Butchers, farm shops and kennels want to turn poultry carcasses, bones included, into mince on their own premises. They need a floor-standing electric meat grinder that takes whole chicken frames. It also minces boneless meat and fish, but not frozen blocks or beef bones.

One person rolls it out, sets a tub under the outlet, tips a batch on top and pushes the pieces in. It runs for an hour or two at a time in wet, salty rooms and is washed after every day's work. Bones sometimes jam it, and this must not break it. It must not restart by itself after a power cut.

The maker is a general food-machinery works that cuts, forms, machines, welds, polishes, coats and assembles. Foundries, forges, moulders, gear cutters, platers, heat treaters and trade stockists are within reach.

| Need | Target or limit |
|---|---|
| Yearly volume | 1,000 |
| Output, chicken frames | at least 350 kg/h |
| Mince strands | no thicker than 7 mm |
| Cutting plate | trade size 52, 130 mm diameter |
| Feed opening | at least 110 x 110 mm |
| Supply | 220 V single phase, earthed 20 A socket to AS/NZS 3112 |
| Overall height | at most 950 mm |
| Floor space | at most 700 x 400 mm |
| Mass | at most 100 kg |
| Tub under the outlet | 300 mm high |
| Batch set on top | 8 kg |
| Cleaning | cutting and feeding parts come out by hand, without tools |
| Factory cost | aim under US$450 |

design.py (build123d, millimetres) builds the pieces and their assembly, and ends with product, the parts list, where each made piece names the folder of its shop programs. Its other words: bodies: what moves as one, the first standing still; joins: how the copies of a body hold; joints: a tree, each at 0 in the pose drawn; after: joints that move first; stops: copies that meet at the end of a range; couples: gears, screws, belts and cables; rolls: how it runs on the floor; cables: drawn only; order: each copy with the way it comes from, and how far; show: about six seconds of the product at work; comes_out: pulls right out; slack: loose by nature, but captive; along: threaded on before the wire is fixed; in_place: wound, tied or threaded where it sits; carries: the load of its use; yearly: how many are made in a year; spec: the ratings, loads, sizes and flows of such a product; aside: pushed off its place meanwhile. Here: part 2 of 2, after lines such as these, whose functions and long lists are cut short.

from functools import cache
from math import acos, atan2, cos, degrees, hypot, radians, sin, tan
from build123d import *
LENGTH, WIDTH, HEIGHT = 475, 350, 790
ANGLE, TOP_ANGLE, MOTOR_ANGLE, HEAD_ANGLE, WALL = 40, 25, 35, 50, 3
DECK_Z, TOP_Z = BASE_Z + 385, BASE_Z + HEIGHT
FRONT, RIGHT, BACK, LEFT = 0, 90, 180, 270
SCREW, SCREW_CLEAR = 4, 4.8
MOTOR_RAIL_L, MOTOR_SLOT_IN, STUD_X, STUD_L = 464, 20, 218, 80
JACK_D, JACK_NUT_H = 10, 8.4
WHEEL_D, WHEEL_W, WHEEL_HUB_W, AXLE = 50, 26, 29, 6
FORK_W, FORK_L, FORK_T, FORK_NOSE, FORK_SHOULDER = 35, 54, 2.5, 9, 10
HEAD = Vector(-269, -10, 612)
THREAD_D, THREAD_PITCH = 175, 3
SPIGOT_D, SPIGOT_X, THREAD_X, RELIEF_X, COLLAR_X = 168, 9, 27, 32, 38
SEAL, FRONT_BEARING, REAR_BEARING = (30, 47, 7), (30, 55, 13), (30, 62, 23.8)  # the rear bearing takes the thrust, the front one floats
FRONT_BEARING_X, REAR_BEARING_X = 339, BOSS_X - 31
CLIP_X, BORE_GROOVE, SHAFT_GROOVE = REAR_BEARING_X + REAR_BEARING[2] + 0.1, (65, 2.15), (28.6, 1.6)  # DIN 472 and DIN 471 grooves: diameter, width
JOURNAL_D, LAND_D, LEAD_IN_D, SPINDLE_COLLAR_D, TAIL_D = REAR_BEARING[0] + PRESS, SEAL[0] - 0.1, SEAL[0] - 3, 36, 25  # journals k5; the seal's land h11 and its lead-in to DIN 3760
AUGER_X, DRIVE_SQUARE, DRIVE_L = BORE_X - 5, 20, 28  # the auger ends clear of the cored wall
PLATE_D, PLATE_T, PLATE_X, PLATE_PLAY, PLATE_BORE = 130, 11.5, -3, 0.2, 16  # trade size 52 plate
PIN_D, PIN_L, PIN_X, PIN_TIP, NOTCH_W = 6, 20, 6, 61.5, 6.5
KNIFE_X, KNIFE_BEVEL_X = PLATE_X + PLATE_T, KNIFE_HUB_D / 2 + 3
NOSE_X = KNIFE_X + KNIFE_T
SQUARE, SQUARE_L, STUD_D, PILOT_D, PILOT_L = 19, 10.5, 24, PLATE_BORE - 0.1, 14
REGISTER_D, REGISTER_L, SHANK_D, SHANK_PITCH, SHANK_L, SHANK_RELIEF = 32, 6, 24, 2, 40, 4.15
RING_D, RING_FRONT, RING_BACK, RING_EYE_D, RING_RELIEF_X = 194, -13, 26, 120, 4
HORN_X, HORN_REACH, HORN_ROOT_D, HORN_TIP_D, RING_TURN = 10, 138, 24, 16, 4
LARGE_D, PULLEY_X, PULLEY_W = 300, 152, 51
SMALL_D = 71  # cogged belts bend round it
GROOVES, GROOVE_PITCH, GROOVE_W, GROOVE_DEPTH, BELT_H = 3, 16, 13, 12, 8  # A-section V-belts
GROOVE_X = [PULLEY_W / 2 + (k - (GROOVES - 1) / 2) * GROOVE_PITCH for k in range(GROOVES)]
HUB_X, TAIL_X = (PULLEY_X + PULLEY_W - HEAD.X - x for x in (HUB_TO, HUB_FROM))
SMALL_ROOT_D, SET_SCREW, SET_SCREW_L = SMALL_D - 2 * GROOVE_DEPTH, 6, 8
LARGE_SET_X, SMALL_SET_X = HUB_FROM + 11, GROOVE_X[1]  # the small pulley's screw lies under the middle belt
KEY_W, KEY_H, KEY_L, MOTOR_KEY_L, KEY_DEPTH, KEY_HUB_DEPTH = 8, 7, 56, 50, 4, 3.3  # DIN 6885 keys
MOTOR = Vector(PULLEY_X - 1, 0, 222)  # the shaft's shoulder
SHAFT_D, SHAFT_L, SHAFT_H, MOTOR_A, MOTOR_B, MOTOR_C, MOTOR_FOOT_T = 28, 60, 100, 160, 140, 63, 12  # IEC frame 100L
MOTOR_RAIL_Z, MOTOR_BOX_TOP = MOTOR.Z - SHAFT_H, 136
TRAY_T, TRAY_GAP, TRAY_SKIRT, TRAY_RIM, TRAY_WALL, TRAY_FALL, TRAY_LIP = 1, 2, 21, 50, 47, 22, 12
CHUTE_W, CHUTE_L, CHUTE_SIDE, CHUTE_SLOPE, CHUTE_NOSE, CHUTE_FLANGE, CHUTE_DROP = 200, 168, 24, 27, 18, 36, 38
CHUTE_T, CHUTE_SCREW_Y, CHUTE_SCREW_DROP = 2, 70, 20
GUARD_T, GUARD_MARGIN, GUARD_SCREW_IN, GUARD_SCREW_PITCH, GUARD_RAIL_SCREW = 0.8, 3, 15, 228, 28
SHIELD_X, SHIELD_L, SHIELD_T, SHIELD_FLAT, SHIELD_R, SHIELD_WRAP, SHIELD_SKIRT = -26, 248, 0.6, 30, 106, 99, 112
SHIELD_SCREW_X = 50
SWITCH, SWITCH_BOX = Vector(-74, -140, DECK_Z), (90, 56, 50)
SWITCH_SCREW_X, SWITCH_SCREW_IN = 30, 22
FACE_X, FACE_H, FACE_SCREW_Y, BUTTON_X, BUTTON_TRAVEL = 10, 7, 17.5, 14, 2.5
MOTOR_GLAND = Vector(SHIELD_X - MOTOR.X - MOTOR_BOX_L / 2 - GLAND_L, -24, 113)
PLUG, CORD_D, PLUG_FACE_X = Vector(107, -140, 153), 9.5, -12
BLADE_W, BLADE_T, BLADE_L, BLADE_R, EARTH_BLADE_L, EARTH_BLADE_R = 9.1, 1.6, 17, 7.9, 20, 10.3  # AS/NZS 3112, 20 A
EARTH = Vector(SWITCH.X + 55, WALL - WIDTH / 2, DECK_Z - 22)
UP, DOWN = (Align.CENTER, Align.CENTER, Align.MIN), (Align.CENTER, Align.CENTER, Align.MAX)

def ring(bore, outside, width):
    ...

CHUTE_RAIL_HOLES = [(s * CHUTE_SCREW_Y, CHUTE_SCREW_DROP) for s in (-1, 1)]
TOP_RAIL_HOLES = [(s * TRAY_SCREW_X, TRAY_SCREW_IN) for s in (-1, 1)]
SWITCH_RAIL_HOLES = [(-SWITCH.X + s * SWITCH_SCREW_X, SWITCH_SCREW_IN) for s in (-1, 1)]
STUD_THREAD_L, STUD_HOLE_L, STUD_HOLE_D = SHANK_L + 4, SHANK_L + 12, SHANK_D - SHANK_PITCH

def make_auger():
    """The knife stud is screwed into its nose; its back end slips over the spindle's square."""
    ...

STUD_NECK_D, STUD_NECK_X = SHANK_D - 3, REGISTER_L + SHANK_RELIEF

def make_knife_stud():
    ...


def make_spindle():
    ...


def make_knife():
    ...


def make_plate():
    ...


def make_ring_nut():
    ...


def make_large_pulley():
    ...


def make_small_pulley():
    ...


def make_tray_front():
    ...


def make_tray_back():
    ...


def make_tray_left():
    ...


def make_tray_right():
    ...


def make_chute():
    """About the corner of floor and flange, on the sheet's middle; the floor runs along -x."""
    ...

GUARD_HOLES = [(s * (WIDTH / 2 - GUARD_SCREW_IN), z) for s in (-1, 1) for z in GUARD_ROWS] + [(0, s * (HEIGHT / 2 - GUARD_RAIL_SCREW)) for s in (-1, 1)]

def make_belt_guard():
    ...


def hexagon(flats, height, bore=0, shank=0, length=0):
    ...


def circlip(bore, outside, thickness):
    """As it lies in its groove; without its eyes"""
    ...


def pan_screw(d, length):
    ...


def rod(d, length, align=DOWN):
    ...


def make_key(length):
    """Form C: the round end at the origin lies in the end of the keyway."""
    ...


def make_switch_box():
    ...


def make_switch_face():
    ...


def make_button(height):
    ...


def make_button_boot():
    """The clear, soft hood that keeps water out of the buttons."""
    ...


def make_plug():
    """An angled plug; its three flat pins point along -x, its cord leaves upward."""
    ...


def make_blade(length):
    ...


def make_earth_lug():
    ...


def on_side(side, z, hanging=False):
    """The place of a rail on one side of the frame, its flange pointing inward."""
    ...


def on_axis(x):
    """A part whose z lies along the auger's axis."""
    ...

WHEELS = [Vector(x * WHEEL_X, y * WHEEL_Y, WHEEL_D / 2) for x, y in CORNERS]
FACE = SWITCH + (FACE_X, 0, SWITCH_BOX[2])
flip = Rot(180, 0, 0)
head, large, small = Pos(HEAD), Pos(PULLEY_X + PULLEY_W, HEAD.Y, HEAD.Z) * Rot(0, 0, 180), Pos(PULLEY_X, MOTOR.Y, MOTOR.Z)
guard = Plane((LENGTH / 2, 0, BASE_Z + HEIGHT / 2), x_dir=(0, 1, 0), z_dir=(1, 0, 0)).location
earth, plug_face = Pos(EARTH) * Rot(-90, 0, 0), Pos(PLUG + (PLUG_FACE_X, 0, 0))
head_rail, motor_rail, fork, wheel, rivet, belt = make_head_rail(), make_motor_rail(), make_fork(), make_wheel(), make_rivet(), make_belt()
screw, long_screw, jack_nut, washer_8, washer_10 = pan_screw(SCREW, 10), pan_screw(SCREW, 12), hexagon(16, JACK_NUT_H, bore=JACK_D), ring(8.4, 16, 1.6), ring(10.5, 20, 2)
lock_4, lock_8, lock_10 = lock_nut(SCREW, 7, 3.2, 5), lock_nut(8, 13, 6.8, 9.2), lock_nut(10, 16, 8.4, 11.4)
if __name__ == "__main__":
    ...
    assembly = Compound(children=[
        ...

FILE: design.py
        on_axis(REAR_BEARING_X) * ring(REAR_BEARING[0], 40, REAR_BEARING[2]),  # Rear bearing inner ring-1
        on_axis(CLIP_X) * circlip(SHAFT_GROOVE[0], SHAFT_GROOVE[0] + 7, 1.5),  # Spindle circlip-1
        on_axis(CLIP_X) * circlip(BORE_GROOVE[0] - 11, BORE_GROOVE[0], 2),  # Rear circlip-1
        head * make_spindle(),  # Spindle-1
        head * make_auger(),  # Auger-1
        head * Pos(NOSE_X, 0, 0) * make_knife_stud(),  # Knife stud-1

        on_axis(KNIFE_X) * make_knife(),  # Knife-1
        on_axis(PLATE_X) * make_plate(),  # Plate-1
        head * Pos(PIN_X, 0, -PIN_TIP - PIN_L) * rod(PIN_D, PIN_L, UP),  # Plate pin-1
        head * Rot(RING_TURN, 0, 0) * make_ring_nut(),  # Ring nut-1
        large * make_large_pulley(),  # Large pulley-1
        small * make_small_pulley(),  # Small pulley-1
        head * Pos(TAIL_X - KEY_L, 0, TAIL_D / 2 - KEY_DEPTH) * make_key(KEY_L),  # Key-1
        Pos(MOTOR + (SHAFT_L - MOTOR_KEY_L, 0, SHAFT_D / 2 - KEY_DEPTH)) * make_key(MOTOR_KEY_L),  # Motor key-1
        *[p * Pos(x, 0, d / 2 - KEY_DEPTH + KEY_H + SET_SCREW_L) * rod(SET_SCREW, SET_SCREW_L) for p, x, d in ((large, LARGE_SET_X, TAIL_D), (small, SMALL_SET_X, SHAFT_D))],  # Set screw
        *[Pos(PULLEY_X + x, HEAD.Y, HEAD.Z) * belt for x in GROOVE_X],  # Belt
        guard * make_belt_guard(),  # Belt guard-1
        *[guard * Pos(*p, GUARD_T) * screw for p in GUARD_HOLES],  # Guard screw
        *[guard * Pos(*p, -WALL) * flip * lock_4 for p in GUARD_HOLES],  # Guard nut
        Pos(0, 0, TOP_Z) * Rot(0, 0, FRONT) * make_tray_front(),  # Tray front-1
        Pos(0, 0, TOP_Z) * Rot(0, 0, RIGHT) * make_tray_right(),  # Tray right-1
        Pos(0, 0, TOP_Z) * Rot(0, 0, BACK) * make_tray_back(),  # Tray back-1
        Pos(0, 0, TOP_Z) * Rot(0, 0, LEFT) * make_tray_left(),  # Tray left-1
        *[on_side(side, TOP_Z) * Pos(*p, TRAY_T) * screw for side in (FRONT, BACK) for p in TOP_RAIL_HOLES],  # Tray screw
        *[on_side(side, TOP_Z) * Pos(*p, -WALL) * flip * lock_4 for side in (FRONT, BACK) for p in TOP_RAIL_HOLES],  # Tray nut
        Pos(-LENGTH / 2 - CHUTE_T / 2, 0, DECK_Z - CHUTE_DROP) * Rot(0, -CHUTE_SLOPE, 0) * make_chute(),  # Chute-1
        *[Pos(-LENGTH / 2 - CHUTE_T, y, DECK_Z - z) * Rot(0, -90, 0) * long_screw for y, z in CHUTE_RAIL_HOLES],  # Chute screw
        *[Pos(WALL - LENGTH / 2, y, DECK_Z - z) * Rot(0, 90, 0) * lock_4 for y, z in CHUTE_RAIL_HOLES],  # Chute nut
        Pos(SWITCH) * make_switch_box(),  # Switch box-1
        Pos(FACE) * make_switch_face(),  # Switch-1
        *[Pos(FACE + (0, s * FACE_SCREW_Y, FACE_H + 3)) * pan_screw(3, 6) for s in (-1, 1)],  # Face screw
        Pos(FACE + (-BUTTON_X, 0, 1 + BUTTON_TRAVEL)) * make_button(7),  # Start button-1
        Pos(FACE + (BUTTON_X, 0, 1 + BUTTON_TRAVEL)) * make_button(11),  # Stop button-1
        Pos(FACE + (0, 0, FACE_H)) * make_button_boot(),  # Button boot-1
        *[on_side(FRONT, DECK_Z, True) * Pos(*p, WALL) * long_screw for p in SWITCH_RAIL_HOLES],  # Switch screw
        earth * Pos(0, 0, 10) * rod(5, 10),  # Earth stud-1
        earth * make_earth_lug(),  # Earth lug-1
        earth * Pos(0, 0, 1) * ring(5.3, 10, 0.6),  # Earth washer-1
        earth * Pos(0, 0, 1.6) * hexagon(8, 4.7, bore=5),  # Earth nut-1
        Pos(PLUG) * make_plug(),  # Plug-1
        *[plug_face * Rot(s * 60, 0, 0) * Pos(0, 0, BLADE_R) * make_blade(BLADE_L) for s in (-1, 1)],  # Plug pin
        plug_face * Pos(0, 0, -EARTH_BLADE_R) * Rot(90, 0, 0) * make_blade(EARTH_BLADE_L),  # Plug earth pin-1
    ])

BLUE, IRON, STEEL, STAINLESS = "#2128b8 paint", "cast iron", "mild steel S235", "stainless steel 304"
MOTOR_UNIT = "single-phase induction motor, frame 100L, 220 V 3 kW 1420 rpm, with capacitors and thermal cut-out"  # its mass is an estimate
SWITCH_UNIT = "two-pole no-volt start-stop switch 250 V 20 A with overload trip set to 18 A, in its box with cord grips"  # the motor's current at full load
PLUG_UNIT = "angled earthed plug AS/NZS 3112, 250 V 20 A, on cord H05VV-F 3G2.5"


def made(material, finish, *names, **more):
    return {name: {"folder": name.lower().replace(" ", "_"), "material": material, "finish": finish, **more} for name in names}


def bought(what, *names, **more):
    return {name: {"bought": what, **more} for name in names}


def copies(name, count, first=1):
    return [f"{name}-{k}" for k in range(first, first + count)]


def thread(male, d, pitch, start, end):
    return {"male": male, "d": d, "pitch": pitch, "from": start, "to": end}


def put(*names, way=(0, 0, 1), travel=60):
    return {"put": list(names), "from": way, "travel": travel}


def lead(*stations):
    return [["frame", list(point), list(way)] for point, way in stations]


X, Y, Z, NX, NY, NZ = (1, 0, 0), (0, 1, 0), (0, 0, 1), (-1, 0, 0), (0, -1, 0), (0, 0, -1)
RATIO = (SMALL_D - BELT_H) / (LARGE_D - BELT_H)
RING_OFF = 360 * (RING_BACK - SPIGOT_X + 1) / THREAD_PITCH
WELDS = {
    "Leg-1": ["Long rail-1", "Switch rail-1", "Top rail-1", "End rail-1", "Chute rail-1", "Cross tie-1"],
    "Leg-2": ["Long rail-2", "Long rail-3", "Top rail-2", "End rail-1", "Chute rail-1", "Cross tie-1"],
    "Guard leg-1": ["Long rail-1", "Switch rail-1", "Top rail-1", "Guard rail-1", "Guard rail-2", "Cross tie-2"],
    "Guard leg-2": ["Long rail-2", "Long rail-3", "Top rail-2", "Guard rail-1", "Guard rail-2", "Cross tie-2"],
    "Switch rail-1": ["Head rail-1", "Head rail-2", "Earth stud-1"],
    "Long rail-1": ["Fork-1", "Fork-2"],
    "Long rail-2": ["Fork-3", "Fork-4"],
    "Long rail-3": ["Head rail-1", "Head rail-2"],
    "End rail-1": ["Jacking stud-1", "Jacking stud-3"],
    "Guard rail-1": ["Jacking stud-2", "Jacking stud-4"],
    "Tray front-1": ["Tray left-1", "Tray right-1"],
    "Tray back-1": ["Tray left-1", "Tray right-1"],
}
HEAD_PARTS = [f"{name}-1" for name in ("Body", "Plate pin", "Seal", "Spindle", "Front bearing", "Front bearing inner ring", "Rear bearing", "Rear bearing inner ring", "Spindle circlip", "Rear circlip")]
PLUG_PARTS = ["Plug-1", *copies("Plug pin", 2), "Plug earth pin-1"]
SWITCH_END = SWITCH + (SWITCH_BOX[0] / 2, -10, 11)
SWITCH_BACK = SWITCH + (0, SWITCH_BOX[1] / 2, 11)

product = {
    "name": "Belt-driven meat grinder, size 52",
    "yearly": 1000,
    "pieces": {
        **made(STEEL, BLUE, "Leg", "Guard leg", "Long rail", "Switch rail", "End rail", "Chute rail", "Guard rail", "Top rail", "Cross tie", "Head rail", "Motor rail", "Fork"),
        **made(IRON, BLUE, "Body", threads=[thread(True, THREAD_D, THREAD_PITCH, (SPIGOT_X, 0, 0), (THREAD_X, 0, 0))]),  # painted outside only: throat, bore and thread are masked
        **made(IRON, BLUE, "Ring nut", threads=[thread(False, THREAD_D, THREAD_PITCH, (RING_RELIEF_X, 0, 0), (RING_BACK, 0, 0))]),
        **made("ductile iron", "cast iron", "Auger", threads=[thread(False, SHANK_D, SHANK_PITCH, (NOSE_X + REGISTER_L, 0, 0), (NOSE_X + STUD_THREAD_L, 0, 0))]),
        **made("stainless steel 420", "stainless steel", "Knife stud", threads=[thread(True, SHANK_D, SHANK_PITCH, (STUD_NECK_X, 0, 0), (SHANK_L, 0, 0))]),
        **made("stainless steel 420", "stainless steel", "Knife", "Plate", "Spindle"),
        **made(IRON, "#c8402a paint", "Large pulley"),
        **made(IRON, "blackened steel", "Small pulley"),
        **made(STAINLESS, "stainless steel", "Tray front", "Tray right", "Tray back", "Tray left", "Chute"),
        **made("steel DC01", "#e6e8e4 paint", "Belt guard", "Motor shield"),

        **bought(MOTOR_UNIT, "Motor", finish="#0b8496 paint", material="aluminium", grams=22500, threads=[thread(False, SCREW, 0.7, (x, 0, MOTOR_BOX_TOP), (x, 0, MOTOR_BOX_TOP - 12)) for x in (SHIELD_X - MOTOR.X + s * SHIELD_SCREW_X for s in (-1, 1))]),
        **bought(MOTOR_UNIT, "Motor shaft", finish="steel", material="steel"),
        **bought("cogged V-belt AX53, 13 x 8, 1346 Li", "Belt", finish="black rubber", material="rubber", grams=150),
        **bought("parallel key DIN 6885 8 x 7 x 56", "Key", finish="steel", material="steel"),
        **bought("parallel key DIN 6885 8 x 7 x 50", "Motor key", finish="steel", material="steel"),
        **bought("radial shaft seal DIN 3760 30 x 47 x 7, food grade, stainless spring", "Seal", finish="black rubber", material="rubber NBR"),
        **bought("circlip DIN 471 30 x 1.5", "Spindle circlip", finish="blackened steel", material="spring steel", flexible=True),
        **bought("circlip DIN 472 62 x 2", "Rear circlip", finish="blackened steel", material="spring steel", flexible=True),
        **bought("sealed ball bearing 6006-2RS, 30 x 55 x 13", "Front bearing", "Front bearing inner ring", finish="steel", material="bearing steel 100Cr6"),
        **bought("sealed double-row angular contact ball bearing 3206-2RS, 30 x 62 x 23.8", "Rear bearing", "Rear bearing inner ring", finish="steel", material="bearing steel 100Cr6"),
        **bought("nylon castor wheel 50 x 26, hub 29, for a 6 mm axle", "Wheel", finish="#e4e0d6 plastic", material="PA6"),
        **bought(f"RIVET {AXLE}x{FORK_W}", "Axle"),  # its second head is spun over in the fork; it goes in as set
        **bought(f"ROD M{JACK_D}x{STUD_L}", "Jacking stud", finish=BLUE),
        **bought(f"ISO4032 M{JACK_D}", "Jacking nut", finish=BLUE),
        **bought("ISO4017 M8x45", "Head bolt"),
        **bought("ISO7089 M8", "Head washer"),
        **bought("ISO7040 M8", "Head nut"),
        **bought("ISO4017 M10x35", "Motor bolt"),
        **bought("ISO7089 M10", "Motor washer"),
        **bought("ISO7040 M10", "Motor nut"),

        **bought(f"ISO4026 M{SET_SCREW}x{SET_SCREW_L}", "Set screw"),  # set in threadlocker, which isn't listed as a join
        **bought(f"grooved pin ISO 8740 {PIN_D} x {PIN_L}, hardened stainless", "Plate pin", finish="stainless steel", material="stainless steel 420"),  # its three raised grooves grip the hole; drawn plain
        **bought("ISO7045 M4x10", "Guard screw", "Shield screw"),
        **bought("ISO7045 M4x12", "Chute screw", "Switch screw"),
        **bought("ISO7045 M4x10", "Tray screw", finish="brass"),
        **bought("ISO10511 M4", "Guard nut", "Tray nut", "Chute nut"),
        **bought("toothed lock washer DIN 6798 M4", "Shield washer", finish="zinc steel", material="spring steel"),  # bites through the paint, and so earths the shield to the motor
        **bought("toothed lock washer DIN 6798 M5", "Earth washer", finish="zinc steel", material="spring steel"),
        **bought(SWITCH_UNIT, "Switch box", finish="black plastic", material="ABS V0", grams=200, threads=[thread(False, SCREW, 0.7, (s * SWITCH_SCREW_X, SWITCH_SCREW_IN - WIDTH / 2 - SWITCH.Y, 0), (s * SWITCH_SCREW_X, SWITCH_SCREW_IN - WIDTH / 2 - SWITCH.Y, 10)) for s in (-1, 1)]),
        **bought(SWITCH_UNIT, "Switch", finish="#f7b718 plastic", material="PA6 V0"),
        **bought(SWITCH_UNIT, "Face screw", finish="nickel", material="steel"),
        **bought(SWITCH_UNIT, "Start button", finish="#2d7a5c plastic", material="PA6 V0"),
        **bought(SWITCH_UNIT, "Stop button", finish="#d0303a plastic", material="PA6 V0"),
        **bought(SWITCH_UNIT, "Button boot", finish="clear", material="silicone"),
        **bought("ROD M5x10", "Earth stud"),
        **bought("ring terminal M5", "Earth lug", finish="tin", material="copper"),
        **bought("ISO4032 M5", "Earth nut"),
        **bought(PLUG_UNIT, "Plug", finish="black plastic", material="PVC", grams=50),
        **bought(PLUG_UNIT, "Plug pin", "Plug earth pin", finish="nickel", material="brass"),
    },
    "bodies": {
        # The motor is set on its studs (22 down, 14 up) and in its slots to tension and align the belts, and is then
        # clamped. It has no joint for this
        "frame": [],
        "spindle": ["Spindle-1", "Large pulley-1", "Key-1", "Set screw-1", "Front bearing inner ring-1", "Rear bearing inner ring-1", "Spindle circlip-1"],
        "auger": ["Auger-1", "Knife stud-1", "Knife-1"],
        "plate": ["Plate-1"],
        "rotor": ["Motor shaft-1", "Small pulley-1", "Motor key-1", "Set screw-2"],
        "ring": ["Ring nut-1"],
        "start": ["Start button-1"],
        "stop": ["Stop button-1"],
        "plug": PLUG_PARTS,
        **{f"wheel {k}": [f"Wheel-{k}"] for k in range(1, 5)},
    },
    "joins": [
        *[[piece, other, "weld"] for piece, others in WELDS.items() for other in others],  # MIG on the frame, dressed flush under guard and tray; TIG on the tray
        *[[piece, "Body-1", "press"] for piece in ("Seal-1", "Plate pin-1")],
        *[[piece, "Spindle-1", "press"] for piece in ("Front bearing inner ring-1", "Rear bearing inner ring-1")],
    ],
    "joints": [
        {"name": "motor", "type": "hinge", "on": "frame", "moves": "rotor", "at": MOTOR, "axis": NX},
        {"name": "auger", "type": "hinge", "on": "frame", "moves": "spindle", "at": HEAD, "axis": NX},
        {"name": "ring", "type": "screw", "on": "frame", "moves": "ring", "at": HEAD, "axis": NX, "pitch": THREAD_PITCH, "range": [0, RING_OFF], "comes_out": True},
        # For washing, plate, knife and auger are drawn out by hand behind the ring
        {"name": "plate out", "type": "slide", "on": "frame", "moves": "plate", "at": HEAD, "axis": NX, "range": [0, PILOT_L + 1], "comes_out": True, "after": {"ring": RING_OFF}},
        {"name": "auger out", "type": "slide", "on": "spindle", "moves": "auger", "at": HEAD, "axis": NX, "range": [0, AUGER_X], "comes_out": True, "after": {"ring": RING_OFF, "plate out": PILOT_L + 1}},
        *[{"name": name, "type": "slide", "on": "frame", "moves": name, "at": FACE + (x, 0, 0), "axis": NZ, "range": [0, BUTTON_TRAVEL]} for name, x in (("start", -BUTTON_X), ("stop", BUTTON_X))],
        {"name": "plug", "type": "ball", "on": "frame", "moves": "plug", "at": PLUG + (9, 0, 50), "axis": Z, "slack": True},  # it dangles on its cord
        *[{"name": f"wheel {k}", "type": "hinge", "on": "frame", "moves": f"wheel {k}", "at": p, "axis": X} for k, p in enumerate(WHEELS, 1)],
    ],
    "stops": [{"joint": "ring", "at": 0, "between": ["Ring nut-1", "Plate-1"]}, {"joint": "plate out", "at": 0, "between": ["Plate-1", "Knife-1"]}, {"joint": "auger out", "at": 0, "between": ["Auger-1", "Spindle-1"]}],
    "couples": [{"follows": "auger", "drive": "motor", "between": ["Large pulley-1", "Small pulley-1"], "belt": "Belt-1"}],  # all three belts share the load
    "rolls": {"along": Y, "wheels": [[f"wheel {k}", f"Wheel-{k}"] for k in range(1, 5)]},
    "cables": [
        {"d": CORD_D, "finish": "black plastic", "through": lead(
            (SWITCH_END, X), ((25, -135, 468), (3, 1, 1.5)), ((54, -96, 520), (0.3, 0.6, 1)), ((59, -66, 600), (0, 0.2, 1)), ((68, -10, 662), Y), ((68, 41, 612), NZ),
            ((58, -5, 552), (-0.2, -1, -0.4)), ((44, -78, 510), (0.1, -1, -1.2)), ((88, -127, 450), (0.6, -0.2, -1)), ((108, -129, 380), (0.1, 0, -1))) + [["plug", PLUG + (9, 0, 50), NZ]]},
        # The motor lead, 3G2.5: live, neutral, and the earth core to the terminal in the motor's box
        {"d": CORD_D, "finish": "black plastic", "through": lead(
            (SWITCH_BACK + (-25, 0, 0), Y), ((-103, -75, 423), (-0.1, 0, -1)), ((-147, -100, 381), (-1, -0.4, -0.2)), ((-177, -106, 344), (-0.2, 0.4, -1)), ((-160, -55, 317), (0.7, 1, 0.4)), (MOTOR + MOTOR_GLAND, X))},
        # The frame's earth wire, 4 mm2, close under the rail
        {"d": 4.2, "finish": "green-yellow plastic", "through": lead((SWITCH_BACK + (25, 0, 0), Y), ((-45, -94, 440), (0.4, 0, -1)), ((19, -150, 422), (0, -1, 0.2)), (EARTH + (18, 2.1, 0), NX))},
    ],
    "order": [
        put("End rail-1", "Guard rail-1"),
        put("Long rail-1", "Long rail-2"),
        put(*copies("Leg", 2), *copies("Guard leg", 2)),
        put(*copies("Jacking stud", 4)),
        put(*copies("Fork", 4), way=NZ),
        put("Switch rail-1", "Long rail-3"),
        put("Chute rail-1", "Cross tie-2"),
        put(*copies("Head rail", 2), way=NZ),
        put("Earth stud-1", way=Y),
        put(*copies("Top rail", 2)),
        put("Cross tie-1", "Guard rail-2"),
        put(*copies("Wheel", 4), way=NZ),  # the frame is painted before this step
        put("Axle-1", "Axle-3", way=NX),
        put("Axle-2", "Axle-4", way=X),
        put(*copies("Jacking nut", 4)),
        put(*copies("Motor rail", 2)),
        put(*copies("Jacking nut", 4, 5)),
        {"group": "drive", "steps": [
            put("Motor-1", "Motor shaft-1"),
            put("Motor key-1"),
            put("Small pulley-1", way=X, travel=80),
            put("Set screw-2"),
        ]},
        {"put": ["@drive"], "path": [(0, 0, 25), (-480, 0, 0)]},
        *[put(*copies(name, 2, first), way=way, travel=120) for name in ("Motor washer", "Motor nut") for first, way in ((1, NY), (3, Y))],
        put(*copies("Motor washer", 4, 5), way=NZ),
        put(*copies("Motor bolt", 4), way=NZ),
        {"put": ["Motor shield-1"], "path": [(0, 0, 30), (-360, 0, 0)]},
        put(*copies("Shield washer", 2), travel=20),
        put(*copies("Shield screw", 2), travel=20),
        {"group": "bearing set", "steps": [
            put("Spindle-1"),
            put("Front bearing-1", "Front bearing inner ring-1", way=NX, travel=100),
            put("Rear bearing-1", "Rear bearing inner ring-1", way=X, travel=120),
            put("Spindle circlip-1", way=X, travel=100),
        ]},
        {"group": "head", "steps": [
            put("Body-1"),
            put("Plate pin-1", way=NZ),
            put("Seal-1", way=X, travel=130),
            put("@bearing set", way=X, travel=170),
            put("Rear circlip-1", way=X, travel=100),
        ]},
        put("@head", way=NX, travel=480),
        # The head hangs short of its place while the pulley is slipped onto the spindle
        {"put": ["Large pulley-1"], "path": [(-33, 0, 0), (0, -350, 0)], "aside": {name: (-115, 0, 0) for name in HEAD_PARTS}},
        put("Key-1", way=X),
        put("Set screw-1"),
        put(*copies("Head washer", 4), way=NZ),
        *[{"put": [f"Head bolt-{k}", f"Head bolt-{k + 2}"], "path": [(0, 0, -83), (0, side * 140, 0)]} for k, side in ((1, -1), (2, 1))],
        put(*copies("Head washer", 4, 5), travel=25),
        put(*copies("Head nut", 4), travel=25),
        {"group": "feed screw", "steps": [put("Auger-1"), put("Knife stud-1", way=NX)]},
        put("@feed screw", way=NX, travel=320),
        put("Knife-1", way=NX),
        put("Plate-1", way=NX),
        put("Ring nut-1", way=NX),
        {"put": copies("Belt", GROOVES), "in_place": "wound"},  # endless belts, rolled over the pulleys with the motor raised
        {"group": "switch", "steps": [put("Switch box-1", "Switch-1", "Start button-1", "Stop button-1", "Button boot-1", *copies("Face screw", 2))]},
        put("@switch", way=NY, travel=80),
        put(*copies("Switch screw", 2), way=NZ),
        put("Earth lug-1", way=Y, travel=40),
        put("Earth washer-1", way=Y, travel=40),
        put("Earth nut-1", way=Y, travel=40),
        put(*PLUG_PARTS, way=NY, travel=80),
        put("Chute-1", way=NX),
        put(*copies("Chute screw", 2), way=NX, travel=20),
        *[{"put": [f"Chute nut-{k}"], "path": [(50, 0, 0), (0, 0, -45), (0, side * 130, 0)]} for k, side in ((1, -1), (2, 1))],
        put("Belt guard-1", way=X),
        put(*copies("Guard screw", len(GUARD_HOLES)), way=X, travel=20),
        put(*copies("Guard nut", len(GUARD_HOLES)), way=NX, travel=15),
        {"group": "tray", "steps": [put("Tray front-1", "Tray back-1"), put("Tray left-1", way=NX), put("Tray right-1", way=X)]},
        put("@tray", travel=100),
        put(*copies("Tray screw", 4), travel=20),
        *[{"put": copies("Tray nut", 2, first), "path": [(0, 0, -35), (0, side * 60, 0)]} for first, side in ((1, -1), (3, 1))],
    ],
    "show": [
        {"move": {"start": BUTTON_TRAVEL}, "seconds": 0.4},
        {"move": {"start": 0}, "seconds": 0.3},
        {"move": {"motor": 1080 / RATIO}, "seconds": 4.5, "steady": True},
        {"move": {"stop": BUTTON_TRAVEL}, "seconds": 0.4},
        {"move": {"stop": 0}, "seconds": 0.3},
    ],
    "carries": [{"on": ["Tray front-1", "Tray back-1", "Tray left-1", "Tray right-1"], "newtons": 100}],
    "spec": {
        "volts": 220, "watts": 3000, "grams": 88000,
        "work": [{"drive": "motor", "by": "motor", "out": "auger", "newtons": 77000, "rated": 20200}],
        "loads": [{"joint": "auger", "newton_metres": 94}],
    },
}
